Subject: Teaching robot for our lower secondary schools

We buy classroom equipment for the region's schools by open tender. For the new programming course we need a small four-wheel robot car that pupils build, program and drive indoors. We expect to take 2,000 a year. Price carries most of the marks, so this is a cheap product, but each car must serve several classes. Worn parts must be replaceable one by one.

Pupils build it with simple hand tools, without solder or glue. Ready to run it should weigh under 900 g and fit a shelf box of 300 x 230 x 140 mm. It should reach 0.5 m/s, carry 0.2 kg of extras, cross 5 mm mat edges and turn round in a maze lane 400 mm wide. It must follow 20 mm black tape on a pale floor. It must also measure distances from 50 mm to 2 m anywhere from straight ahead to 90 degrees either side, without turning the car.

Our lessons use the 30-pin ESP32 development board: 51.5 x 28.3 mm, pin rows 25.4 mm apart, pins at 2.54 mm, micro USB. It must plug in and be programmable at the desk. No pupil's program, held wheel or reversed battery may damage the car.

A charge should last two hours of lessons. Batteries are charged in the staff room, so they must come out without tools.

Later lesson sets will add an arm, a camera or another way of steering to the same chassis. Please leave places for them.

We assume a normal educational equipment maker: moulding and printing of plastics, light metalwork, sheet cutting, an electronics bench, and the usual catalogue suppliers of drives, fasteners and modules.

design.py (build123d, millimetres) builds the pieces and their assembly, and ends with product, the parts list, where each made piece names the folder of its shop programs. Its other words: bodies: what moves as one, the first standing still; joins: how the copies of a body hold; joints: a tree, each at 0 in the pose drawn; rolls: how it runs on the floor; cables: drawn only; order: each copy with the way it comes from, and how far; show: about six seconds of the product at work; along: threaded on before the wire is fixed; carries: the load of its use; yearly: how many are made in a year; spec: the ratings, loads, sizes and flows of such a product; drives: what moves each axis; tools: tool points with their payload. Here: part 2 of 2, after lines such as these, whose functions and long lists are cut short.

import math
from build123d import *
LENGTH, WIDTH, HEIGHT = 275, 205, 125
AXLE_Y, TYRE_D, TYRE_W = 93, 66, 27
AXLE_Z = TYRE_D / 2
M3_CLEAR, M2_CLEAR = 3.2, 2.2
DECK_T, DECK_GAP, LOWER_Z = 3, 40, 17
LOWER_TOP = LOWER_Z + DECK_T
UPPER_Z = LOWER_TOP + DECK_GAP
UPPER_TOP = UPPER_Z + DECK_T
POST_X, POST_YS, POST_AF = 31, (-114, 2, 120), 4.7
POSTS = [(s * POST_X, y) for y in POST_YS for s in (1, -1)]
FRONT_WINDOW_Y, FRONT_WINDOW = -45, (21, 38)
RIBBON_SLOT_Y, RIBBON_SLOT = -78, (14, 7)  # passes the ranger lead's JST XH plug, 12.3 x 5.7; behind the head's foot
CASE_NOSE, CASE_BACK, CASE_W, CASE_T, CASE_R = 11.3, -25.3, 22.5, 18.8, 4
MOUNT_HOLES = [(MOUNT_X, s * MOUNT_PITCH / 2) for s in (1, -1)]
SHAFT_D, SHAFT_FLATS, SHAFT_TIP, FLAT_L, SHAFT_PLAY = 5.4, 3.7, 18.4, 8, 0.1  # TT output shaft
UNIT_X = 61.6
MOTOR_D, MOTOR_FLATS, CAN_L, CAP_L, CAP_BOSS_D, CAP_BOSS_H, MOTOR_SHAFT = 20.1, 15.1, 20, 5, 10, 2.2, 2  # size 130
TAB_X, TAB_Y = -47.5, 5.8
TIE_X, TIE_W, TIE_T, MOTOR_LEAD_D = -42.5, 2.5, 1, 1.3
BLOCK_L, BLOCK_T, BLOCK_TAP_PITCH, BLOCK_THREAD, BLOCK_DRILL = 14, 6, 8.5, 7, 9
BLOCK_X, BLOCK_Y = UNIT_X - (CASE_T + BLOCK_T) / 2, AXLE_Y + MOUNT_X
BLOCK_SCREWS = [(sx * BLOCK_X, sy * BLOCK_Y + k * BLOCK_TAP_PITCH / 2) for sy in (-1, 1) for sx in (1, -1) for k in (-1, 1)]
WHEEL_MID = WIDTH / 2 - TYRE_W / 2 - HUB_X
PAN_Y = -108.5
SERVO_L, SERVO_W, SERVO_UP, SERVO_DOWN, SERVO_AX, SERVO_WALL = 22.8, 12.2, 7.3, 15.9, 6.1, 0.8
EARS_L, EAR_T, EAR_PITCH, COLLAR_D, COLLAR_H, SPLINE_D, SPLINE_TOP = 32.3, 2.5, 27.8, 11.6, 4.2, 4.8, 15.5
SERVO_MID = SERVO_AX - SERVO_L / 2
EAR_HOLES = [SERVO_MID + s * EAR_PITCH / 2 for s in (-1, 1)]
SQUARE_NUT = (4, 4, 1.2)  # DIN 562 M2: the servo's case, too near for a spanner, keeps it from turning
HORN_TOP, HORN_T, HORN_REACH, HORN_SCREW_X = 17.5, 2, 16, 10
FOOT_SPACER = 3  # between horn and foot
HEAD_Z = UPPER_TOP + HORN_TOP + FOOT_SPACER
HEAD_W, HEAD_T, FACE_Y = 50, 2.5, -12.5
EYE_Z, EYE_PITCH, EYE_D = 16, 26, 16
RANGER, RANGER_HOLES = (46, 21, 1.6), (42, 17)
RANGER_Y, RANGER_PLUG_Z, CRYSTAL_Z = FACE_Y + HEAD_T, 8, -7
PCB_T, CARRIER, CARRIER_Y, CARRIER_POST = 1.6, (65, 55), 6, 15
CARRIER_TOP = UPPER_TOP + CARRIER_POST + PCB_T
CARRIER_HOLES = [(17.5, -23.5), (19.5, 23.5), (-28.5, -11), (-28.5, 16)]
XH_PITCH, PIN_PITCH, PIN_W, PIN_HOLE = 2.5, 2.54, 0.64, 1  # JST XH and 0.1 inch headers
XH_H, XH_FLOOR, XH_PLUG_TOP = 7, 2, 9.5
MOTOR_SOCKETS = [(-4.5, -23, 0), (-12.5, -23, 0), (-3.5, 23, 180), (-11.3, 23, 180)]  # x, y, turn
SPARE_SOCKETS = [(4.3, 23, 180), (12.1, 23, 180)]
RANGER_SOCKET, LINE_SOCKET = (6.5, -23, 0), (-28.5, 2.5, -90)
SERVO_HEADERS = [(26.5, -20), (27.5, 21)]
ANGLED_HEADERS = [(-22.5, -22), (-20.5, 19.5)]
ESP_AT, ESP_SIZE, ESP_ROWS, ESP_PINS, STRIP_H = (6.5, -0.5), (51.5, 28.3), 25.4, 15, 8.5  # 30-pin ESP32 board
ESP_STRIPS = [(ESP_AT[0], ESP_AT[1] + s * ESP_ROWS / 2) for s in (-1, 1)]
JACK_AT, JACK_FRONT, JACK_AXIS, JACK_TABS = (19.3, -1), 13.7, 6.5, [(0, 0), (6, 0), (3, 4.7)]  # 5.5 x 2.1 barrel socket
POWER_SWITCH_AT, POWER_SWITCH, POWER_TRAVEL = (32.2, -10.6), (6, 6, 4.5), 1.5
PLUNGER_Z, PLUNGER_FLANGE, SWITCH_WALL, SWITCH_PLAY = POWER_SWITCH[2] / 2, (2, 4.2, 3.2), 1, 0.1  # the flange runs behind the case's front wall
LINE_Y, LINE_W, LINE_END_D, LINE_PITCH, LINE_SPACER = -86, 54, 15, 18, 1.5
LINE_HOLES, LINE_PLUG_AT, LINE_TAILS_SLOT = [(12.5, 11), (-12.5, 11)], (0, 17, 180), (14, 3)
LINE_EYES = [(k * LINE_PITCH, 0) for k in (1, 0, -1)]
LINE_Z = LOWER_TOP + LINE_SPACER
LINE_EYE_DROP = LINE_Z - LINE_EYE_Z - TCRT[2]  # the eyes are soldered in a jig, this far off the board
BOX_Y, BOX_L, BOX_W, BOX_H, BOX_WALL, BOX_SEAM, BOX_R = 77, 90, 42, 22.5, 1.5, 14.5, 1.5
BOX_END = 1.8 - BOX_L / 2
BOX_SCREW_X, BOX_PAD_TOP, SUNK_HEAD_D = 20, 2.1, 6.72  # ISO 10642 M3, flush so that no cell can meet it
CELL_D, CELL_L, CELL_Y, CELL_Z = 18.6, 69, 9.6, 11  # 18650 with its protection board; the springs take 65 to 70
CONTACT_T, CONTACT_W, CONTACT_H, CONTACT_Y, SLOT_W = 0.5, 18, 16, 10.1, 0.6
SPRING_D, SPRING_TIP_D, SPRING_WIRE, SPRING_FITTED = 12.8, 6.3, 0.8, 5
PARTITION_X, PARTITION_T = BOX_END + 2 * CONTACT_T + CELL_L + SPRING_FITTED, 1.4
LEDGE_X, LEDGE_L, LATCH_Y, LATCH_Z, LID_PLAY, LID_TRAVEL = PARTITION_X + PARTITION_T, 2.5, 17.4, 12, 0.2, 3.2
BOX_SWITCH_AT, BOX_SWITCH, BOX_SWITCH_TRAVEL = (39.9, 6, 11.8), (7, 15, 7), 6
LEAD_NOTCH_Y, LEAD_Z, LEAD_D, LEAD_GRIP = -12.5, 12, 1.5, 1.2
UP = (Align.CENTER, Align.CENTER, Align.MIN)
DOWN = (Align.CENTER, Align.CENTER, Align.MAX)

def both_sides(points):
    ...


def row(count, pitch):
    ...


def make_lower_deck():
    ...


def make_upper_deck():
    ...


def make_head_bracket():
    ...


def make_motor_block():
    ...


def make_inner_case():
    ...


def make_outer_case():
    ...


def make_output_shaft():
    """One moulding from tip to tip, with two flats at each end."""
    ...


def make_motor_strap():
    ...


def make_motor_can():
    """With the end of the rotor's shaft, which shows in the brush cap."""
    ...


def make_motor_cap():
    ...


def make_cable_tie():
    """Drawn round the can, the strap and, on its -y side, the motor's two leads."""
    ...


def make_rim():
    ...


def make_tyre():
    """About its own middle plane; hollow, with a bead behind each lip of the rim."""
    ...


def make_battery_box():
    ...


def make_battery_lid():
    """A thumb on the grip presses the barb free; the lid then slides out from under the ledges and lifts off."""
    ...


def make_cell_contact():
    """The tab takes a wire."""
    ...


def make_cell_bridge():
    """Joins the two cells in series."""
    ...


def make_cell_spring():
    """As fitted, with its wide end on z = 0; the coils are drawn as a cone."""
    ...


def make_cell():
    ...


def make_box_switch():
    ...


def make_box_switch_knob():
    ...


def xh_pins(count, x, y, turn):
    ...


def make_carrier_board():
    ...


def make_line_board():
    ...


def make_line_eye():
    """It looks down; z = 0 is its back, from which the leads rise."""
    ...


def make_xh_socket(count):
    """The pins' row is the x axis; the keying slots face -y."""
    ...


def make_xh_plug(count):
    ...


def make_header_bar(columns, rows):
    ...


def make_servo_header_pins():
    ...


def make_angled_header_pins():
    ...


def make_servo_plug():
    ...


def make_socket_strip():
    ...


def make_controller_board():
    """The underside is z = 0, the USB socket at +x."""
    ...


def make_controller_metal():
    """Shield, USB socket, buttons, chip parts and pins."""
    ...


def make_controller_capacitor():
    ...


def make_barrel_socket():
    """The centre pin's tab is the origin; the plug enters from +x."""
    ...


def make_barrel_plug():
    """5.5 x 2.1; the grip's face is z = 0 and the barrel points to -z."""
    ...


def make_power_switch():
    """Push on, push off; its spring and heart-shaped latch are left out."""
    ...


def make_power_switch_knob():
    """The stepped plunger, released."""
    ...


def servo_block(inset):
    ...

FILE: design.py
def make_servo_case():
    outside, inside = servo_block(0), servo_block(SERVO_WALL)
    with BuildPart() as case:
        add(outside)
        with BuildSketch():
            with Locations((SERVO_MID, 0)):
                RectangleRounded(EARS_L, SERVO_W, 0.8)
                with GridLocations(EARS_L, 0, 2, 1):
                    Rectangle(EARS_L - EAR_PITCH, 1.1, mode=Mode.SUBTRACT)
            with Locations(*[(x, 0) for x in EAR_HOLES]):
                Circle(M2_CLEAR / 2, mode=Mode.SUBTRACT)
        extrude(amount=EAR_T)
        add(inside, mode=Mode.SUBTRACT)
        with Locations((SERVO_MID, 0, 0)):
            Box(SERVO_L - 1, SERVO_W - 1, 1, align=UP)  # the gears' floor
        Cylinder(SPLINE_D / 2 + 0.05, SPLINE_TOP, align=UP, mode=Mode.SUBTRACT)
        with BuildSketch(Plane.XY.offset(-11.5), Plane.XY.offset(EAR_T + 0.8)):  # seams
            with Locations((SERVO_MID, 0)):
                Rectangle(SERVO_L + 1, SERVO_W + 1)
                RectangleRounded(SERVO_L - 0.4, SERVO_W - 0.4, 0.4, mode=Mode.SUBTRACT)
        extrude(amount=0.25, mode=Mode.SUBTRACT)
        with Locations((SERVO_AX, 0, -12.8)):
            Box(3, 4, 1.6, mode=Mode.SUBTRACT)  # the lead's way out
    return case.part


def make_servo_gears():
    """The idler clusters inside the case."""
    with BuildPart() as gears:
        for x, radius, bottom, top in ((-6.4, 4.6, 1, 2.4), (-6.4, 1.6, 1, 10.7), (-6.4, 4.6, 5, 6.3), (-11.7, 1.2, 1, 2.4)):
            with Locations((x, 0, bottom)):
                Cylinder(radius, top - bottom, align=UP)
    return gears.part


def make_servo_works():
    """Motor, potentiometer and control board."""
    floor = SERVO_WALL - SERVO_DOWN
    with BuildPart() as works:
        with Locations((-11, 0, floor + 1)):
            Cylinder(4.2, -floor - 1, align=UP)
        with Locations((0, 0, 0)):
            Cylinder(4.6, 5, align=DOWN)
            Box(1, 6, -floor, align=DOWN)
        with Locations((SERVO_MID - 1, 0, floor)):
            Box(SERVO_L - 5, SERVO_W - 3, 1, align=UP)
    return works.part


def make_servo_output():
    with BuildPart() as output:
        with Locations((0, 0, SPLINE_TOP)):
            Cylinder(SPLINE_D / 2, SPLINE_TOP - 7, align=DOWN)
            with PolarLocations(SPLINE_D / 2, 21):
                Box(0.45, 0.3, 3, align=DOWN, mode=Mode.SUBTRACT)
            Hole(1, 5.5)  # M2
        with Locations((0, 0, 7)):
            Cylinder(4.6, 3.4, align=UP)  # output wheel
        Cylinder(1.2, 7, align=UP)
        Cylinder(SPLINE_D / 2, 0.9, align=UP)
    return output.part


def make_servo_horn():
    with BuildPart() as horn:
        with BuildSketch(Plane.XY.offset(HORN_TOP)):
            Polygon((-HORN_REACH + 2, -2), (0, -3.3), (HORN_REACH - 2, -2), (HORN_REACH - 2, 2), (0, 3.3), (2 - HORN_REACH, 2), align=None)
            with GridLocations(2 * HORN_REACH - 4, 0, 2, 1):
                Circle(2)
            with Locations(*both_sides([(HORN_SCREW_X + k * 3.5, 0) for k in (-1, 1)])):
                Circle(0.65, mode=Mode.SUBTRACT)
            with Locations(*both_sides([(HORN_SCREW_X, 0)])):
                Circle(0.9, mode=Mode.SUBTRACT)  # two of the horn's holes are opened up for M1.6
        extrude(amount=-HORN_T)
        with Locations((0, 0, HORN_TOP)):
            Cylinder(3.5, 5, align=DOWN)
            CounterBoreHole(M2_CLEAR / 2, 2.2, 1)
        with Locations((0, 0, SPLINE_TOP)):
            Cylinder(SPLINE_D / 2, 3, align=DOWN, mode=Mode.SUBTRACT)
            with PolarLocations(SPLINE_D / 2, 21):
                Box(0.4, 0.26, 3, align=DOWN)
    return horn.part


def make_ranger_board():
    """Its front is z = 0 and looks to +z; y is up."""
    with BuildPart() as board:
        with BuildSketch():
            RectangleRounded(*RANGER[:2], 0.8)
            with GridLocations(*RANGER_HOLES, 2, 2):
                Circle(0.9, mode=Mode.SUBTRACT)
            with Locations(*xh_pins(4, 0, RANGER_PLUG_Z, 0)):
                Circle(PIN_HOLE / 2, mode=Mode.SUBTRACT)
        extrude(amount=-RANGER[2])
        with Locations(*[(x, -2, -RANGER[2]) for x in row(3, 14)]):
            Box(3.9, 8.7, 1.5, align=DOWN)
    return board.part


def make_ranger_cans():
    """Both transducers and the crystal."""
    with BuildPart() as cans:
        with GridLocations(EYE_PITCH, 0, 2, 1):
            Cylinder(EYE_D / 2, 12, align=UP)
        fillet(cans.edges().group_by(Axis.Z)[-1], 0.6)
        with Locations(*[(x, 0, 12) for x in row(2, EYE_PITCH)]):
            Hole(6.4, 6)
        with Locations(*[(x, 0, 6) for x in row(2, EYE_PITCH)]):
            Cone(1, 3.5, 3, align=UP)  # the radiating cones
        with BuildSketch():
            with Locations((0, CRYSTAL_Z)):
                SlotOverall(10, 3.6)
        extrude(amount=3.3)
    return cans.part


def make_ranger_mesh():
    with BuildPart() as mesh:
        with BuildSketch(Plane.XY.offset(11)):
            Circle(6)
            with GridLocations(1, 0, 12, 1):
                Rectangle(0.7, 13, mode=Mode.INTERSECT)
        extrude(amount=0.3)
        with BuildSketch(Plane.XY.offset(6)):
            Circle(6.4)
            Circle(5.7, mode=Mode.SUBTRACT)
        extrude(amount=5.3)
        with BuildSketch(Plane.XY.offset(6)):
            Circle(6.4)
            Circle(1.5, mode=Mode.SUBTRACT)
        extrude(amount=0.3)
    return mesh.part


# ======== Standard parts

def make_screw(d, length, head_d, head_h):
    """Pan head with a cross recess."""
    tip = [(0.38 * d, -length), (d / 2, 0.12 * d - length)]
    with BuildPart() as screw:
        with BuildSketch(Plane.XZ):
            with BuildLine():
                Polyline((0.29 * head_d, head_h), (0, head_h), (0, -length), *tip, (d / 2, 0), (head_d / 2, 0), (head_d / 2, 0.45 * head_h))
                RadiusArc((head_d / 2, 0.45 * head_h), (0.29 * head_d, head_h), -0.7 * head_h)
            make_face()
        revolve(axis=Axis.Z)
        for plane in (Plane.XZ, Plane.YZ):
            with BuildSketch(plane):
                Polygon((-0.26 * head_d, head_h), (-0.1 * d, 0.3 * head_h), (0.1 * d, 0.3 * head_h), (0.26 * head_d, head_h), align=None)
            extrude(amount=0.11 * d, both=True, mode=Mode.SUBTRACT)
    return screw.part


def make_sunk_screw(length):
    """M3, countersunk, with a hexagon socket; the head's top is z = 0."""
    with BuildPart() as screw:
        Cone(1.5, SUNK_HEAD_D / 2, SUNK_HEAD_D / 2 - 1.5, align=DOWN)
        Cylinder(1.5, length, align=DOWN)
        with BuildSketch():
            RegularPolygon(1, 6, major_radius=False)
        extrude(amount=-1.1, mode=Mode.SUBTRACT)
    return screw.part


def make_hexagon(d, flats, height, depth=None):
    """A nut, or with depth a post that is tapped from both ends."""
    with BuildPart() as hexagon:
        Cylinder(0.59 * flats, height, align=UP)
        chamfer(hexagon.edges().filter_by(GeomType.CIRCLE), 0.08 * flats)
        with BuildSketch():
            RegularPolygon(flats / 2, 6, major_radius=False)
        extrude(amount=height, mode=Mode.INTERSECT)
        with Locations((0, 0, 0), (0, 0, height - (depth or height))):
            Cylinder(d / 2, depth or height, align=UP, mode=Mode.SUBTRACT)
    return hexagon.part


def make_lock_nut(d, flats, height, collar):
    """With a nylon ring in its collar."""
    nut = make_hexagon(d, flats, height)
    with BuildPart() as lock_nut:
        add(nut)
        with Locations((0, 0, height)):
            Cone(0.475 * flats, 0.4 * flats, collar, align=UP)
        Hole(d / 2)
    return lock_nut.part


def make_square_nut():
    with BuildPart() as nut:
        Box(*SQUARE_NUT, align=UP)
        Hole(1)  # M2
    return nut.part


def make_spacer(bore, outside, length):
    with BuildPart() as spacer:
        Cylinder(outside / 2, length, align=UP)
        chamfer(spacer.edges().filter_by(GeomType.CIRCLE), 0.2)
        Hole(bore / 2)
    return spacer.part


# ======== Places

CORNERS = {"front left": (1, -1), "front right": (-1, -1), "rear left": (1, 1), "rear right": (-1, 1)}
SPOKE_ANGLES = (0, 25, 60, 0)
UNITS = [Plane((sx * UNIT_X, sy * AXLE_Y, AXLE_Z), x_dir=(0, sy, 0), z_dir=(sx, 0, 0)).location for sx, sy in CORNERS.values()]
SHAFTS = [unit * Rot(0, 0, angle) for unit, angle in zip(UNITS, SPOKE_ANGLES)]
HUBS = [shaft * Pos(0, 0, SHAFT_TIP - FLAT_L) for shaft in SHAFTS]
TIES = [Plane((unit * Pos(TIE_X, 0, 0)).position, x_dir=(0, 0, 1), z_dir=(0, sx, 0)).location for unit, (sx, _) in zip(UNITS, CORNERS.values())]
FLIP = Rot(180, 0, 0)
SERVO = Pos(0, PAN_Y, UPPER_TOP) * Rot(0, 0, 90)
HEAD = Pos(0, PAN_Y, HEAD_Z)
RANGER_AT = HEAD * Pos(0, RANGER_Y, EYE_Z) * Rot(90, 0, 0)
RANGER_BACK = RANGER_AT * Pos(0, RANGER_PLUG_Z, -RANGER[2]) * FLIP
RANGER_CORNERS = [(x, y) for x in row(2, RANGER_HOLES[0]) for y in row(2, RANGER_HOLES[1])]
BOARD = Pos(0, CARRIER_Y, CARRIER_TOP)
ESP = BOARD * Pos(*ESP_AT, STRIP_H + PIN_PITCH)
LINE = Pos(0, LINE_Y, LINE_Z)
BOX = Pos(0, BOX_Y, UPPER_TOP)
ALONG_X = Plane.YZ.location
SWITCH = BOARD * Pos(*POWER_SWITCH_AT)
SERVO_PLUG_AT = BOARD * Pos(SERVO_HEADERS[0][0] + PIN_PITCH / 2, SERVO_HEADERS[0][1], PIN_PITCH)
BARREL_PLUG_AT = BOARD * Pos(JACK_AT[0] + JACK_FRONT, JACK_AT[1], JACK_AXIS) * ALONG_X


def socket_place(board, at):
    return board * Pos(*at[:2]) * Rot(0, 0, at[2])


XH4_PLACES = [socket_place(BOARD, RANGER_SOCKET), RANGER_BACK]
XH5_PLACES = [socket_place(BOARD, LINE_SOCKET), socket_place(LINE * Pos(0, 0, PCB_T), LINE_PLUG_AT)]

if __name__ == "__main__":
    inner_case, outer_case, strap, tie, block = make_inner_case(), make_outer_case(), make_motor_strap(), make_cable_tie(), make_motor_block()
    can, cap, output = make_motor_can(), make_motor_cap(), make_output_shaft()
    rim, tyre, cell, spring, contact = make_rim(), make_tyre(), make_cell(), make_cell_spring(), make_cell_contact()
    eye, mesh = make_line_eye(), make_ranger_mesh()
    line_spacer, foot_spacer = make_spacer(M3_CLEAR, 6, LINE_SPACER), make_spacer(M2_CLEAR, 4, FOOT_SPACER)
    m3 = {length: make_screw(3, length, 5.6, 2.4) for length in (6, 8, 12, 30)}
    m16 = {length: make_screw(1.6, length, 3.2, 1.3) for length in (10, 12)}
    m2, box_screw = make_screw(2, 8, 4, 1.6), make_sunk_screw(10)
    nut3, nut2, nut16 = make_lock_nut(3, 5.5, 2.4, 1.6), make_square_nut(), make_hexagon(1.6, 3.2, 1.3)
    deck_post, board_post = make_hexagon(3, POST_AF, DECK_GAP, 8), make_hexagon(3, POST_AF, CARRIER_POST, 7)
    socket, plug = {n: make_xh_socket(n) for n in (2, 4, 5)}, {n: make_xh_plug(n) for n in (2, 4, 5)}
    strip, servo_bar, servo_pins, angled_bar, angled_pins = make_socket_strip(), make_header_bar(2, 3), make_servo_header_pins(), make_header_bar(4, 1), make_angled_header_pins()
    contact_x = PARTITION_X - CONTACT_T
    assembly = Compound(children=[
        Pos(0, 0, LOWER_Z) * make_lower_deck(),  # Lower deck-1
        Pos(0, 0, UPPER_Z) * make_upper_deck(),  # Upper deck-1
        *[Pos(x, y, LOWER_TOP) * deck_post for x, y in POSTS],  # Deck post
        *[Pos(x, y, LOWER_Z) * FLIP * m3[8] for x, y in POSTS],  # Lower post screw
        *[Pos(x, y, UPPER_TOP) * m3[8] for x, y in POSTS],  # Upper post screw
        *[unit * inner_case for unit in UNITS],  # Inner gear case
        *[unit * outer_case for unit in UNITS],  # Outer gear case
        *[shaft * output for shaft in SHAFTS],  # Output shaft
        *[unit * can for unit in UNITS],  # Motor can
        *[unit * cap for unit in UNITS],  # Motor cap
        *[unit * strap for unit in UNITS],  # Motor strap
        *[place * tie for place in TIES],  # Cable tie
        *[Pos(sx * BLOCK_X, sy * BLOCK_Y, LOWER_TOP) * block for sx, sy in CORNERS.values()],  # Motor block
        *[unit * Pos(x, y, CASE_T / 2) * m3[30] for unit in UNITS for x, y in MOUNT_HOLES],  # Motor screw
        *[unit * Pos(x, y, -CASE_T / 2 - BLOCK_T) * FLIP * nut3 for unit in UNITS for x, y in MOUNT_HOLES],  # Motor nut
        *[Pos(x, y, LOWER_Z) * FLIP * m3[8] for x, y in BLOCK_SCREWS],  # Block screw
        *[hub * rim for hub in HUBS],  # Rim
        *[hub * Pos(0, 0, WHEEL_MID) * Rot(0 if sx < 0 else 180, 0, 0) * tyre for hub, (sx, sy) in zip(HUBS, CORNERS.values())],  # Tyre
        LINE * make_line_board(),  # Line sensor board-1
        *[LINE * Pos(x, y, -LINE_EYE_DROP) * eye for x, y in LINE_EYES],  # Line eye
        *[LINE * Pos(x, y, -LINE_SPACER) * line_spacer for x, y in LINE_HOLES],  # Line spacer
        *[Pos(x, LINE_Y + y, LOWER_Z) * FLIP * m3[12] for x, y in LINE_HOLES],  # Line screw
        *[LINE * Pos(x, y, PCB_T) * nut3 for x, y in LINE_HOLES],  # Line nut
        SERVO * make_servo_case(),  # Servo case-1
        SERVO * make_servo_gears(),  # Servo gears-1
        SERVO * make_servo_works(),  # Servo works-1
        SERVO * Rot(0, 0, 90) * make_servo_output(),  # Servo output-1
        SERVO * Rot(0, 0, 90) * make_servo_horn(),  # Servo horn-1
        SERVO * Pos(0, 0, HORN_TOP - 1) * make_screw(2, 5, 4, 1.6),  # Horn screw-1
        *[SERVO * Pos(x, 0, EAR_T) * m2 for x in EAR_HOLES],  # Servo screw
        *[SERVO * Pos(x, 0, -DECK_T) * FLIP * nut2 for x in EAR_HOLES],  # Servo nut
        HEAD * make_head_bracket(),  # Head bracket-1
        *[HEAD * Pos(x, 0, -FOOT_SPACER) * foot_spacer for x in (HORN_SCREW_X, -HORN_SCREW_X)],  # Foot spacer
        *[HEAD * Pos(x, 0, -FOOT_SPACER - HORN_T) * FLIP * m16[10] for x in (HORN_SCREW_X, -HORN_SCREW_X)],  # Foot screw
        *[HEAD * Pos(x, 0, HEAD_T) * nut16 for x in (HORN_SCREW_X, -HORN_SCREW_X)],  # Foot nut
        RANGER_AT * make_ranger_board(),  # Ranger board-1
        RANGER_AT * make_ranger_cans(),  # Ranger cans-1
        *[RANGER_AT * Pos(x, 0) * mesh for x in row(2, EYE_PITCH)],  # Ranger mesh
        *[RANGER_AT * Pos(x, y, HEAD_T) * m16[12] for x, y in RANGER_CORNERS],  # Ranger screw
        *[RANGER_AT * Pos(x, y, -RANGER[2] - 1.3) * nut16 for x, y in RANGER_CORNERS],  # Ranger nut
        *[Pos(x, CARRIER_Y + y, UPPER_TOP) * board_post for x, y in CARRIER_HOLES],  # Board post
        *[Pos(x, CARRIER_Y + y, UPPER_Z) * FLIP * m3[8] for x, y in CARRIER_HOLES],  # Board post screw
        *[BOARD * Pos(x, y) * m3[6] for x, y in CARRIER_HOLES],  # Board screw
        BOARD * Pos(0, 0, -PCB_T) * make_carrier_board(),  # Carrier board-1
        *[socket_place(BOARD, at) * socket[2] for at in MOTOR_SOCKETS + SPARE_SOCKETS],  # Two-pin socket
        *[socket_place(BOARD, at) * plug[2] for at in MOTOR_SOCKETS],  # Motor plug
        *[place * socket[4] for place in XH4_PLACES],  # Four-pin socket
        *[place * plug[4] for place in XH4_PLACES],  # Ranger plug
        *[place * socket[5] for place in XH5_PLACES],  # Five-pin socket
        *[place * plug[5] for place in XH5_PLACES],  # Line plug
        *[BOARD * Pos(x, y) * servo_bar for x, y in SERVO_HEADERS],  # Servo header bar
        *[BOARD * Pos(x, y) * servo_pins for x, y in SERVO_HEADERS],  # Servo header pins
        SERVO_PLUG_AT * make_servo_plug(),  # Servo plug-1
        *[BOARD * Pos(x, y) * angled_bar for x, y in ANGLED_HEADERS],  # Angled header bar
        *[BOARD * Pos(x, y) * angled_pins for x, y in ANGLED_HEADERS],  # Angled header pins
        *[BOARD * Pos(x, y) * strip for x, y in ESP_STRIPS],  # Socket strip
        ESP * make_controller_board(),  # Controller board-1
        ESP * make_controller_metal(),  # Controller metal-1
        ESP * make_controller_capacitor(),  # Controller capacitor-1
        BOARD * Pos(*JACK_AT) * make_barrel_socket(),  # Barrel socket-1
        BARREL_PLUG_AT * Rot(0, 0, 90) * make_barrel_plug(),  # Barrel plug-1
        SWITCH * make_power_switch(),  # Power switch-1
        SWITCH * make_power_switch_knob(),  # Power switch knob-1
        BOX * make_battery_box(),  # Battery box-1
        BOX * make_battery_lid(),  # Battery lid-1
        *[BOX * Pos(x, 0, BOX_PAD_TOP) * box_screw for x in (BOX_SCREW_X, -BOX_SCREW_X)],  # Box screw
        *[BOX * Pos(x, 0, -DECK_T) * FLIP * nut3 for x in (BOX_SCREW_X, -BOX_SCREW_X)],  # Box nut
        BOX * Pos(BOX_END, 0, BOX_WALL) * ALONG_X * make_cell_bridge(),  # Cell bridge-1
        *[BOX * Pos(contact_x, y, BOX_WALL) * ALONG_X * contact for y in (CONTACT_Y, -CONTACT_Y)],  # Cell contact
        BOX * Pos(BOX_END + CONTACT_T, CELL_Y, CELL_Z) * ALONG_X * spring,  # Cell spring-1
        BOX * Pos(contact_x, -CELL_Y, CELL_Z) * ALONG_X * FLIP * spring,  # Cell spring-2
        BOX * Pos(contact_x - CELL_L, CELL_Y, CELL_Z) * ALONG_X * cell,  # Cell-1
        BOX * Pos(contact_x - SPRING_FITTED, -CELL_Y, CELL_Z) * ALONG_X * FLIP * cell,  # Cell-2
        BOX * Pos(*BOX_SWITCH_AT) * make_box_switch(),  # Box switch-1
        BOX * Pos(*BOX_SWITCH_AT) * Pos(BOX_SWITCH[0] / 2 - 2, -BOX_SWITCH_TRAVEL / 2) * make_box_switch_knob(),  # Box switch knob-1
    ])


# ======== The product

def made(name, material, finish, **more):
    return {name: {"folder": name.lower().replace(" ", "_"), "material": material, "finish": finish, **more}}


def bought(name, sold_as, material, finish, grams, **more):
    return {name: {"bought": sold_as, "material": material, "finish": finish, "grams": grams, **more}}


def tapped(d, pitch, *spans):
    return [{"male": False, "d": d, "pitch": pitch, "from": list(start), "to": list(end)} for start, end in spans]


def copies(name, first, last=None):
    return [f"{name}-{n}" for n in (range(first, last + 1) if last else range(1, first + 1))]


def point(place, *at):
    return [round(v, 3) for v in (place * Pos(*at)).position]


def put(names, way, travel):
    return {"put": [names] if isinstance(names, str) else names, "from": list(way), "travel": travel}


ABOVE, BELOW = (0, 0, 1), (0, 0, -1)
YELLOW, BLACK, WHITE = "#f7d411 plastic", "#141416 plastic", "white plastic"
GEARMOTOR_UNIT = "TT gearmotor 1:48 with motor sleeve and ring strap, double shaft, 6 V, 200 rpm, 0.078 N m at stall"
WHEEL_UNIT = "wheel 66 x 27 for a TT shaft, five-spoke rim with rubber tyre"
BOX_UNIT = "battery holder with lid and end switch 2 x 18650, 90 x 42 x 22.5, two screw holes, 7.4 V, 3 A steady"
SERVO_UNIT = "hobby servo micro 9 g, plastic gears, 5 V, 0.177 N m"
RANGER_UNIT = "ultrasonic ranger module HC-SR04, 5 V 15 mA"
ESP_UNIT = "ESP32-WROOM-32 development board, 30 pins, 5 V 0.25 A"
POWER_SWITCH_UNIT = "latching push switch SPDT, push on and push off, right angle, 6 x 6 x 4.5, 1.5 mm travel, 30 V 0.1 A"
STANDARD = {  # against shaking, each machine screw of the chassis has a nylon patch or a nylon-insert nut; liquid thread lock would craze the polycarbonate
    "ISO7045 M3x8 with locking patch": ["Lower post screw", "Upper post screw", "Block screw", "Board post screw"], "ISO7045 M3x6 with locking patch": ["Board screw"],
    "ISO7045 M1.6x12 with locking patch": ["Ranger screw"], "ISO7045 M1.6x10 with locking patch": ["Foot screw"], "ISO4032 M1.6": ["Ranger nut", "Foot nut"],
    "ISO10642 M3x10": ["Box screw"], "ISO7045 M3x12": ["Line screw"], "ISO7045 M3x30": ["Motor screw"], "ISO10511 M3": ["Motor nut", "Line nut", "Box nut"],
    "ISO7045 M2x8 with locking patch": ["Servo screw"], "ISO7045 M2x5": ["Horn screw"],
}
PIECES = {
    **made("Lower deck", "PC", BLACK), **made("Upper deck", "PC", BLACK), **made("Head bracket", "PC", BLACK),
    **made("Motor block", "aluminium 6061-T6", "aluminium", threads=tapped(3, 0.5, *[((0, y, 0), (0, y, BLOCK_THREAD)) for y in row(2, BLOCK_TAP_PITCH)])),
    **made("Carrier board", "FR4", "#17181a plastic"), **made("Line sensor board", "FR4", "#17181a plastic"),
    **{name: {"bought": size} for size, names in STANDARD.items() for name in names},
    **bought("Cell", "protected lithium-ion cell 18650, 18.6 x 69, 3.7 V 2600 mAh, cuts off at 2.5 V and 7 A", "steel", "#2f6fd0 plastic", 48),  # charged outside the car
    **bought("Servo nut", "square nut DIN 562 M2, zinc-plated steel", "steel", "zinc steel", 0.12, threads=tapped(2, 0.4, ((0, 0, 0), (0, 0, SQUARE_NUT[2])))),
    **bought("Deck post", "hexagon standoff M3 x 40, female-female, 4.7 across flats, brass", "brass", "brass", 5.7,
             threads=tapped(3, 0.5, ((0, 0, 0), (0, 0, 8)), ((0, 0, DECK_GAP), (0, 0, DECK_GAP - 8)))),
    **bought("Board post", "hexagon standoff M3 x 15, female-female, 4.7 across flats, brass", "brass", "brass", 1.8,
             threads=tapped(3, 0.5, ((0, 0, 0), (0, 0, 7)), ((0, 0, CARRIER_POST), (0, 0, CARRIER_POST - 7)))),
    **bought("Line spacer", "round spacer M3 x 1.5, bore 3.2, outside 6, nylon", "nylon", BLACK, 0.04),
    **bought("Foot spacer", "round spacer M2 x 3, bore 2.2, outside 4, nylon", "nylon", BLACK, 0.03),
    **bought("Inner gear case", GEARMOTOR_UNIT, "ABS", YELLOW, 5.5), **bought("Outer gear case", GEARMOTOR_UNIT, "ABS", YELLOW, 5.5),  # with the gears that they hold
    **bought("Motor can", GEARMOTOR_UNIT, "steel", "zinc steel", 15.5), **bought("Motor cap", GEARMOTOR_UNIT, "nylon", BLACK, 1.5),
    **bought("Output shaft", GEARMOTOR_UNIT, "nylon", WHITE, 1),
    **bought("Motor strap", GEARMOTOR_UNIT, "TPU", "#dfe3e6 plastic", 0.4),
    **bought("Rim", WHEEL_UNIT, "ABS", YELLOW, 13.5), **bought("Tyre", WHEEL_UNIT, "rubber NR", "#2b2b2d rubber", 18),
    **bought("Battery box", BOX_UNIT, "ABS", "#1e1e20 plastic", 14), **bought("Battery lid", BOX_UNIT, "ABS", "#1e1e20 plastic", 8),
    **bought("Cell contact", BOX_UNIT, "brass", "nickel", 1.2), **bought("Cell bridge", BOX_UNIT, "brass", "nickel", 2.6), **bought("Cell spring", BOX_UNIT, "spring steel", "nickel", 0.6),
    **bought("Box switch", BOX_UNIT, "steel", BLACK, 1.5), **bought("Box switch knob", BOX_UNIT, "acetal", "#1e1e20 plastic", 0.1),
    **bought("Cable tie", "cable tie 2.5 x 100, nylon, 80 N", "pa66", WHITE, 0.3, flexible=True),
    **bought("Servo case", SERVO_UNIT, "PC", "#1f3fb4 plastic", 2.6),
    **bought("Servo gears", SERVO_UNIT, "acetal", WHITE, 0.4),
    **bought("Servo works", SERVO_UNIT, "steel", "zinc steel", 5.2), **bought("Servo horn", SERVO_UNIT, "nylon", BLACK, 0.4),
    **bought("Servo output", SERVO_UNIT, "acetal", WHITE, 0.4, threads=tapped(2, 0.4, ((0, 0, SPLINE_TOP), (0, 0, SPLINE_TOP - 5.5)))),
    **bought("Ranger board", RANGER_UNIT, "FR4", "#17181a plastic", 3.5), **bought("Ranger cans", RANGER_UNIT, "aluminium", "aluminium", 4),
    **bought("Ranger mesh", RANGER_UNIT, "steel", "#3a3a3c paint", 0.2),
    **bought("Controller board", ESP_UNIT, "FR4", "#202225 plastic", 7), **bought("Controller metal", ESP_UNIT, "nickel silver", "nickel", 2.5),
    **bought("Controller capacitor", ESP_UNIT, "epoxy", "#e8a84a plastic", 0.05),
    **bought("Line eye", "reflective optical sensor TCRT5000L", "PC", BLACK, 0.4),
    **{name: piece for word, n in (("Two", 2), ("Four", 4), ("Five", 5))
       for name, piece in bought(f"{word}-pin socket", f"JST XH board socket, {n} tinned brass pins, 3 A", "nylon, brass", WHITE, 0.1 + 0.1 * n).items()},
    **{name: piece for word, n in (("Motor", 2), ("Ranger", 4), ("Line", 5))
       for name, piece in bought(f"{word} plug", f"JST XH cable plug, {n} crimp contacts, 3 A", "nylon, brass", WHITE, 0.1 * n).items()},
    **bought("Servo header bar", "servo header, two rows of three pins at 2.54, 3 A", "PBT", BLACK, 0.15),
    **bought("Servo header pins", "servo header, two rows of three pins at 2.54, 3 A", "brass", "tin", 0.25),
    **bought("Angled header bar", "raised right-angle header, four pins at 2.54, 3 A", "PBT", BLACK, 0.1),
    **bought("Angled header pins", "raised right-angle header, four pins at 2.54, 3 A", "brass", "tin", 0.25),
    **bought("Servo plug", "servo cable plug, 3 crimp contacts, 2.54 mm pitch", "PBT, brass", BLACK, 0.4),
    **bought("Socket strip", "module socket strip, 15 contacts at 2.54, 3 A", "PBT, brass", BLACK, 1.2),
    **bought("Barrel socket", "high-current DC barrel socket PJ-102AH for a 5.5 x 2.1 plug, 24 V 5 A", "PBT, brass", BLACK, 1.7),
    **bought("Barrel plug", "moulded DC barrel plug 5.5 x 2.1 on its lead, 5 A", "PVC, brass", "#2b2b2d plastic", 4),
    **bought("Power switch", POWER_SWITCH_UNIT, "steel", BLACK, 0.4), **bought("Power switch knob", POWER_SWITCH_UNIT, "acetal", "#eeeccd plastic", 0.1),
}

GEARMOTOR_PARTS = ["Inner gear case", "Outer gear case", "Output shaft", "Motor can", "Motor cap", "Motor strap"]
BOX_PARTS = ["Battery box-1", "Cell bridge-1", *copies("Cell contact", 2), *copies("Cell spring", 2), "Box switch-1", "Box switch knob-1"]
RANGER_PARTS = ["Ranger board-1", "Ranger cans-1", *copies("Ranger mesh", 2)]
CONTROLLER_PARTS = ["Controller board-1", "Controller metal-1", "Controller capacitor-1"]
bodies = {
    "chassis": ["Lower deck-1"],
    "head": ["Servo output-1", "Servo horn-1", "Horn screw-1", "Head bracket-1", *copies("Foot spacer", 2), *copies("Foot screw", 2), *copies("Foot nut", 2), *RANGER_PARTS,
             *copies("Ranger screw", 4), *copies("Ranger nut", 4), "Four-pin socket-2", "Ranger plug-2"],
    "power knob": ["Power switch knob-1"], "box knob": ["Box switch knob-1"],
}
joints = [
    {"name": "pan", "type": "hinge", "on": "chassis", "moves": "head", "at": [0, PAN_Y, HEAD_Z], "axis": [0, 0, 1], "range": [-90, 90]},
    {"name": "power switch", "type": "slide", "on": "chassis", "moves": "power knob", "at": point(SWITCH, 0, 0, PLUNGER_Z), "axis": [-1, 0, 0], "range": [0, POWER_TRAVEL]},
    {"name": "box switch", "type": "slide", "on": "chassis", "moves": "box knob", "at": point(BOX, *BOX_SWITCH_AT), "axis": [0, 1, 0], "range": [0, BOX_SWITCH_TRAVEL]},
]
drives = [{"joint": "pan", "by": ["Servo case-1", "Servo output-1"], "rated": 0.06, "peak": 0.177, "speed": 500}]

joins = [
    *[[name, "Carrier board-1", "solder"] for name in (*copies("Two-pin socket", 6), "Four-pin socket-1", "Five-pin socket-1", *copies("Servo header pins", 2),
                                                       *copies("Angled header pins", 2), *copies("Socket strip", 2), "Barrel socket-1", "Power switch-1")],
    *[[name, "Line sensor board-1", "solder"] for name in (*copies("Line eye", 3), "Five-pin socket-2")],
    ["Four-pin socket-2", "Ranger board-1", "solder"], ["Controller capacitor-1", "Controller board-1", "solder"],
    *[[f"{plug}-{n}", f"{socket}-pin socket-{n}", "press"] for plug, socket, count in (("Motor plug", "Two", 4), ("Ranger plug", "Four", 2), ("Line plug", "Five", 2)) for n in range(1, count + 1)],
    *[["Controller metal-1", name, "press"] for name in copies("Socket strip", 2)],
    ["Servo plug-1", "Servo header pins-1", "press"], ["Barrel plug-1", "Barrel socket-1", "press"],
    *[[f"{kind} header bar-{n}", f"{kind} header pins-{n}", "press"] for kind in ("Servo", "Angled") for n in (1, 2)],
    ["Cell spring-1", "Cell bridge-1", "solder"], ["Cell spring-2", "Cell contact-2", "solder"], ["Battery lid-1", "Battery box-1", "snap"],
]
# The gearmotor stalls at 0.078 N m and 1 A on 6 V, or 0.075 behind its bridge and fuse, and bears a quarter of that for good. Rolling asks 0.003 a wheel;
# turning on the spot asks 0.035, or 0.044 with the payload, for a second or so. Hubs and mounts are tried at the strongest such gearmotor's stall torque.
RATED_TORQUE, STALL_TORQUE, TRIAL_TORQUE = 0.02, 0.075, 0.118
gearmotor_steps, wheel_steps = [], []
for n, ((corner, (sx, sy)), unit) in enumerate(zip(CORNERS.items(), UNITS), 1):
    out, inward, wheel = (sx, 0, 0), (-sx, 0, 0), f"{corner} wheel"
    bodies[wheel] = [f"Output shaft-{n}", f"Rim-{n}", f"Tyre-{n}"]
    joints.append({"name": wheel, "type": "hinge", "on": "chassis", "moves": wheel, "at": point(unit, 0, 0, 0), "axis": list(out)})
    drives.append({"joint": wheel, "by": [f"Outer gear case-{n}", f"Output shaft-{n}"], "rated": RATED_TORQUE, "peak": STALL_TORQUE, "speed": 1200})
    joins += [[f"Cable tie-{n}", f"Motor can-{n}", "tie"],  # drawn tight by its ratchet
              [f"Rim-{n}", f"Output shaft-{n}", "press"]]
    pair = lambda name: copies(name, 2 * n - 1, 2 * n)
    gearmotor_steps += [
        {"group": f"{corner} gearmotor", "steps": [
            {"put": [f"{name}-{n}" for name in GEARMOTOR_PARTS]}, {"put": [f"Cable tie-{n}"], "in_place": "tied"},
            put(f"Motor block-{n}", inward, 15), put(pair("Motor screw"), out, 35), put(pair("Motor nut"), inward, 8)]},
        put(f"@{corner} gearmotor", ABOVE, 30), put(pair("Block screw"), BELOW, 12)]
    wheel_steps.append(put([f"Rim-{n}", f"Tyre-{n}"], out, 20))

order = [
    {"put": ["Lower deck-1"]}, *gearmotor_steps,
    {"group": "line sensor", "steps": [{"put": ["Line sensor board-1"]}, put(copies("Line eye", 3), BELOW, 10), put("Five-pin socket-2", ABOVE, 10)]},
    put(copies("Line spacer", 2), ABOVE, 10), put("@line sensor", ABOVE, 40), put(copies("Line screw", 2), BELOW, 16), put(copies("Line nut", 2), ABOVE, 10), put("Line plug-2", ABOVE, 12),
    put(copies("Deck post", 6), ABOVE, 10), put(copies("Lower post screw", 6), BELOW, 12),
    {"group": "carrier", "steps": [
        {"put": ["Carrier board-1"]}, put([*copies("Two-pin socket", 6), "Four-pin socket-1", "Five-pin socket-1", *copies("Socket strip", 2), "Barrel socket-1"], ABOVE, 15),
        *[put([f"{kind} header bar-{n}", f"{kind} header pins-{n}"], ABOVE, 15) for kind in ("Servo", "Angled") for n in (1, 2)],
        put(["Power switch-1", "Power switch knob-1"], ABOVE, 15)]},
    {"group": "upper deck", "steps": [
        {"put": ["Upper deck-1"]}, put(["Servo case-1", "Servo gears-1", "Servo works-1", "Servo output-1"], ABOVE, 25),
        put(copies("Servo screw", 2), ABOVE, 15), put(copies("Servo nut", 2), BELOW, 16),
        put(BOX_PARTS, ABOVE, 10), put(copies("Box screw", 2), ABOVE, 30), put(copies("Box nut", 2), BELOW, 8),
        put(copies("Board post", 4), ABOVE, 10), put(copies("Board post screw", 4), BELOW, 12)]},
    put("@upper deck", ABOVE, 30), put(copies("Upper post screw", 6), ABOVE, 12),
    put("@carrier", ABOVE, 20), put(copies("Board screw", 4), ABOVE, 15), put(CONTROLLER_PARTS, ABOVE, 15),
    {"group": "ranger", "steps": [{"put": RANGER_PARTS}, put("Four-pin socket-2", (0, 1, 0), 10)]},
    {"group": "head", "steps": [{"put": ["Servo horn-1"]}, put(copies("Foot spacer", 2), ABOVE, 10), put("Head bracket-1", ABOVE, 10),
                                put(copies("Foot screw", 2), BELOW, 14), put(copies("Foot nut", 2), ABOVE, 45)]},
    put("@head", ABOVE, 10), put("Horn screw-1", ABOVE, 45),
    put("@ranger", (0, 1, 0), 45), put(copies("Ranger screw", 4), (0, -1, 0), 16), put(copies("Ranger nut", 4), (0, 1, 0), 10), put("Ranger plug-2", (0, 1, 0), 12),
    put([*copies("Motor plug", 4), "Ranger plug-1", "Line plug-1", "Servo plug-1"], ABOVE, 15), put("Barrel plug-1", (1, 0, 0), 15),
    put(copies("Cell", 2), ABOVE, 25), {"put": ["Battery lid-1"], "path": [[LID_TRAVEL, 0, 0], [0, 0, 15]]},
    *wheel_steps,
]  # each lead is fed through its deck's openings before the upper deck goes on, and the servo is run to its middle before the head does


def wire(d, colour, way, first, last, on_head=0):
    """One core through its points, leaving and arriving in the directions given; its last points may ride on the head."""
    spots = [Vector(p) for p in way]
    headings = [Vector(first), *[(b - a).normalized() + (c - b).normalized() for a, b, c in zip(spots, spots[1:], spots[2:])], Vector(last)]
    return {"d": d, "finish": f"{colour} plastic", "through": [["head" if k >= len(spots) - on_head else "chassis", [round(v, 2) for v in spot], [round(v, 3) for v in heading.normalized()]]
                                                               for k, (spot, heading) in enumerate(zip(spots, headings))]}


def ribbon(d, colours, legs, first, last, on_head=0):
    """Cores side by side; each leg is the step from core to core, and the points that it holds for."""
    return [wire(d, colour, [Vector(p) + Vector(step) * k for step, *points in legs for p in points], first, last, on_head) for k, colour in zip(row(len(colours), 1), colours)]


def plug_top(place):
    return point(place, 0, 0, XH_PLUG_TOP)


MOTOR_WAYS = [  # from between the decks to above each plug
    [((1.4, 0, 0), (5, -4, 57), (5, -6, 65), (7, -15, 69), (8, -24, 74), (3, -28, 87), (-2, -26, 97), (-4, -20.5, 99))],
    [((1.4, 0, 0), (-2, -4, 57), (-1, -7, 65), (2, -17, 66), (3, -28, 69), (-4, -31, 80), (-10, -28, 94), (-12, -21.5, 99))],
    [((1.4, 0, 0), (8, 19, 57), (9, 22, 65), (15, 35, 71), (21, 38, 84)), ((1, 0, -1), (18, 37, 94)), ((0, 0, -1.4), (8, 34, 99)), ((-1.4, 0, -1), (-1.5, 30, 96))],
    [((1.4, 0, 0), (2, 19, 57), (3, 22, 65), (9, 36, 71), (14, 39, 83)), ((1, 0, -1), (10, 38, 97)), ((0, 0, -1.4), (0, 35, 102)), ((-1.4, 0, -1), (-9, 30.5, 97))],
]
POWER_WAY = [point(BARREL_PLUG_AT, 0, 0, 35), (75, 7, 85), (78, 14, 82), (70, 22, 80), (53, 31, 79), (36, 43, 79), (27, 48, 75), (24.5, 43, 69.5), (31, 38, 68),
             (43, 41, 69), (51, 51, 71), (52.5, 60, 73.5), *[point(BOX, x, LEAD_NOTCH_Y, LEAD_Z) for x in (47, 43, 37.5)]]
SWITCH_TAGS = [point(BOX * Pos(*BOX_SWITCH_AT), -BOX_SWITCH[0] / 2 - 1.2, y, 1.9) for y in row(3, 4.7)]
CONTACT_TAGS = [point(BOX, PARTITION_X, y, BOX_WALL + CONTACT_H) for y in (CONTACT_Y, -CONTACT_Y)]

# Rails
#   VBAT  7.4 V from two protected 18650 cells (7 to 12 V allowed): box switch, barrel plug J1, 5 A fuse F1 with the reverse-polarity diode D2, and
#         transistor Q1 (worked by the power switch SW1); GPIO34 reads it. About 1.2 A in running, 2.3 A turning on the spot, up to 4.7 A with motors and servo stalled
#   VM    6.3 V 4 A from the step-down converter U5, which limits its current near 5 A and follows the cells down once they sag under 7 V: motor bridges and their gate drivers
#   5 V   2 A from the step-down converter U3, which runs on down to 3.8 V, so that the motors' starting dip does not stop it: servo 0.7 A at stall, ranger 15 mA
#   LOGIC 4.7 V from the 5 V rail through the diode D3, or from the USB lead: controller 0.25 A and U4. D3 keeps USB from the servo and the motors
#   3.3 V 0.25 A from the regulator U4: line sensor 60 mA, I2C header
# Loads
#   each motor: a bridge of four MOSFETs (Q2 to Q17, DMP3099L and DMG3404L, 3.8 A, 0.12 ohm in all) behind a gate driver of its own (U6 to U9, MIC4427)
#   each driver input has 10k in series (R18 to R25), so that a controller on USB alone does not feed VM through it
#   front left GPIO32 and 33, front right GPIO25 and 26, rear left GPIO18 and 19, rear right GPIO16 and 17; red and black pairs to J2, J3, J4 and J5
#   the two empty sockets J6 and J7 repeat J4 and J5 pin for pin, so that a motor's plug does no harm in any socket that it fits
#   on any supply and with any program a stalled motor takes 1 A at most, and its resettable fuse (F2 to F5, 0.5 A) cuts a jam off within a minute
#   pan servo, with its own potentiometer and driver: GPIO13, three-core lead to J10
#   ranger: trigger GPIO14, echo through a divider to GPIO35, four-core ribbon to J8; panning draws up to 8 mm of its loop through the deck's slot
#   line sensor: GPIO36, 39 and 23, five-core ribbon to J9
#   no brakes, wheel encoders or stop button: either switch cuts all drives, also with the USB lead in
cables = [
    *[core for (sx, sy), unit, at, way in zip(CORNERS.values(), UNITS, MOTOR_SOCKETS, MOTOR_WAYS) for core in ribbon(MOTOR_LEAD_D, ("#d8232f", "black"), [
        ((0, 0, -2 * TAB_Y), *[point(unit, x, 0, -(MOTOR_FLATS + MOTOR_LEAD_D) / 2) for x in (TAB_X + 1, TIE_X - 1, TIE_X + 1.5)]),  # from the tabs under the cable tie
        ((0, 0, -9), (sx * 48.5, sy * 56, AXLE_Z)), ((0, 0, -4), (sx * 39, sy * 50, AXLE_Z + 1)), ((1, 0, -1), (sx * 22, sy * 30, 39)),
        *way, ((-sy * XH_PITCH, 0, 0), plug_top(socket_place(BOARD, at)))], (0, sy, 0), BELOW)],
    *ribbon(1.2, ["#f1f0f6"] * 4, [
        ((XH_PITCH, 0, 0), plug_top(XH4_PLACES[0])), ((1.7, 0, 0), (6.5, -17.5, 98)),
        ((1.25, 0, 0), (6.5, -22.5, 106), (6, -33, 107.5), (5.5, -42, 100.5), (5.5, -46, 87), (5.5, -46, 71), (5.5, -50, 61), (4, -58, 54), (1, -70, 53),
         (0, RIBBON_SLOT_Y + 1.5, 59), (0, RIBBON_SLOT_Y + 1, 65), (0, -79, 82), (0, -88, 98)),
        ((1.7, 0, 0), (0, -98, 106.5)), ((XH_PITCH, 0, 0), plug_top(RANGER_BACK))], ABOVE, (0, -1, 0), on_head=2),
    *ribbon(1.2, ["#f1f0f6"] * 5, [
        ((0, XH_PITCH, 0), plug_top(XH5_PLACES[0])), ((0, 1.8, 0), (-34, 8.5, 98)),
        ((0, 1.25, 0), (-47, 8.5, 102.5), (-57, 8.5, 99.5), (-61.5, 8.5, 90), (-58, 8.5, 79), (-46, 8.5, 71), (-28, 8.5, 69.5), (-14, 8.5, 68.5), (-8, 8.5, 62), (-7.5, 7.5, 53)),
        ((0.9, 0.9, 0), (-6, -2, 44)), ((1.25, 0, 0), (-3, -20, 41), (0, -45, 43), (0, -61, 45)), ((1.8, 0, 0), (0, -68, 41)), ((XH_PITCH, 0, 0), plug_top(XH5_PLACES[1]))], ABOVE, BELOW),
    *ribbon(1.1, ("#f0a030", "#d8232f", "#5a3220"), [
        ((1.15, 0, 0), point(SERVO, SERVO_AX, 0, -12.8), (-1, -92, 49.5), (-4, -72, 48.5), (-5, -53, 51), (-6, -38, 52.5), (-6, -27, 54.5)),
        ((0.7, -0.9, 0), (2, -19, 56.5)), ((1.15, 0, 0), (10.5, -11, 56.5)), ((0.8, 0.8, 0), (9.5, 2, 57)), ((0, 1.15, 0), (10, 6, 65), (17, 10, 69), (31, 15, 70), (41, 16, 77)), ((-0.8, 0.8, 0), (42, 13.5, 88)),
        ((-0.6, 0.9, 0.5), (39, 4, 97), (33, -7, 102)), ((0, 1.8, 0.6), (28.5, -13, 101)), ((0, PIN_PITCH, 0), point(SERVO_PLUG_AT, 0, 0, 14))], (0, 1, 0), BELOW),
    wire(LEAD_D, "black", [*[Vector(p) + (0, 0, LEAD_D / 2) for p in POWER_WAY], (35.5, 66, 79.5), (35.2, 74, 81.5), SWITCH_TAGS[0]], (1, 0, 0), BELOW),
    wire(LEAD_D, "black", [*[Vector(p) - (0, 0, LEAD_D / 2) for p in POWER_WAY], (34.5, 64.8, 78), CONTACT_TAGS[1]], (1, 0, 0), (-1, 0, 0)),
    wire(1.3, "#d8232f", [SWITCH_TAGS[1], CONTACT_TAGS[0]], ABOVE, (-1, 0, 0)),
]

product = {
    "name": "Four-wheel programmable robot car",
    "yearly": 2000,
    "pieces": PIECES, "bodies": bodies, "joins": joins, "joints": joints, "drives": drives,
    "rolls": {"along": [0, -1, 0], "wheels": [[f"{corner} wheel", f"Tyre-{n}"] for n, corner in enumerate(CORNERS, 1)]},
    "tools": [{"on": "Upper deck-1", "at": [0, FRONT_WINDOW_Y, UPPER_TOP], "payload_kg": 0.2}],
    "carries": [{"on": ["Upper deck-1"], "newtons": 2}],
    "cables": cables, "order": order,
    "show": [
        {"move": {"roll": 250}, "seconds": 1.6}, {"move": {"pan": 80}, "seconds": 0.7}, {"move": {"pan": -80}, "seconds": 1.2},
        {"move": {"pan": 0}, "seconds": 0.7}, {"move": {"roll": 0}, "seconds": 1.8}],
    "spec": {"size": [WIDTH, LENGTH, HEIGHT], "grams": 740, "volts": 7.4, "watts": 8, "run_hours": 2,
             "loads": [{"joint": f"{corner} wheel", "newton_metres": TRIAL_TORQUE} for corner in CORNERS]},
}
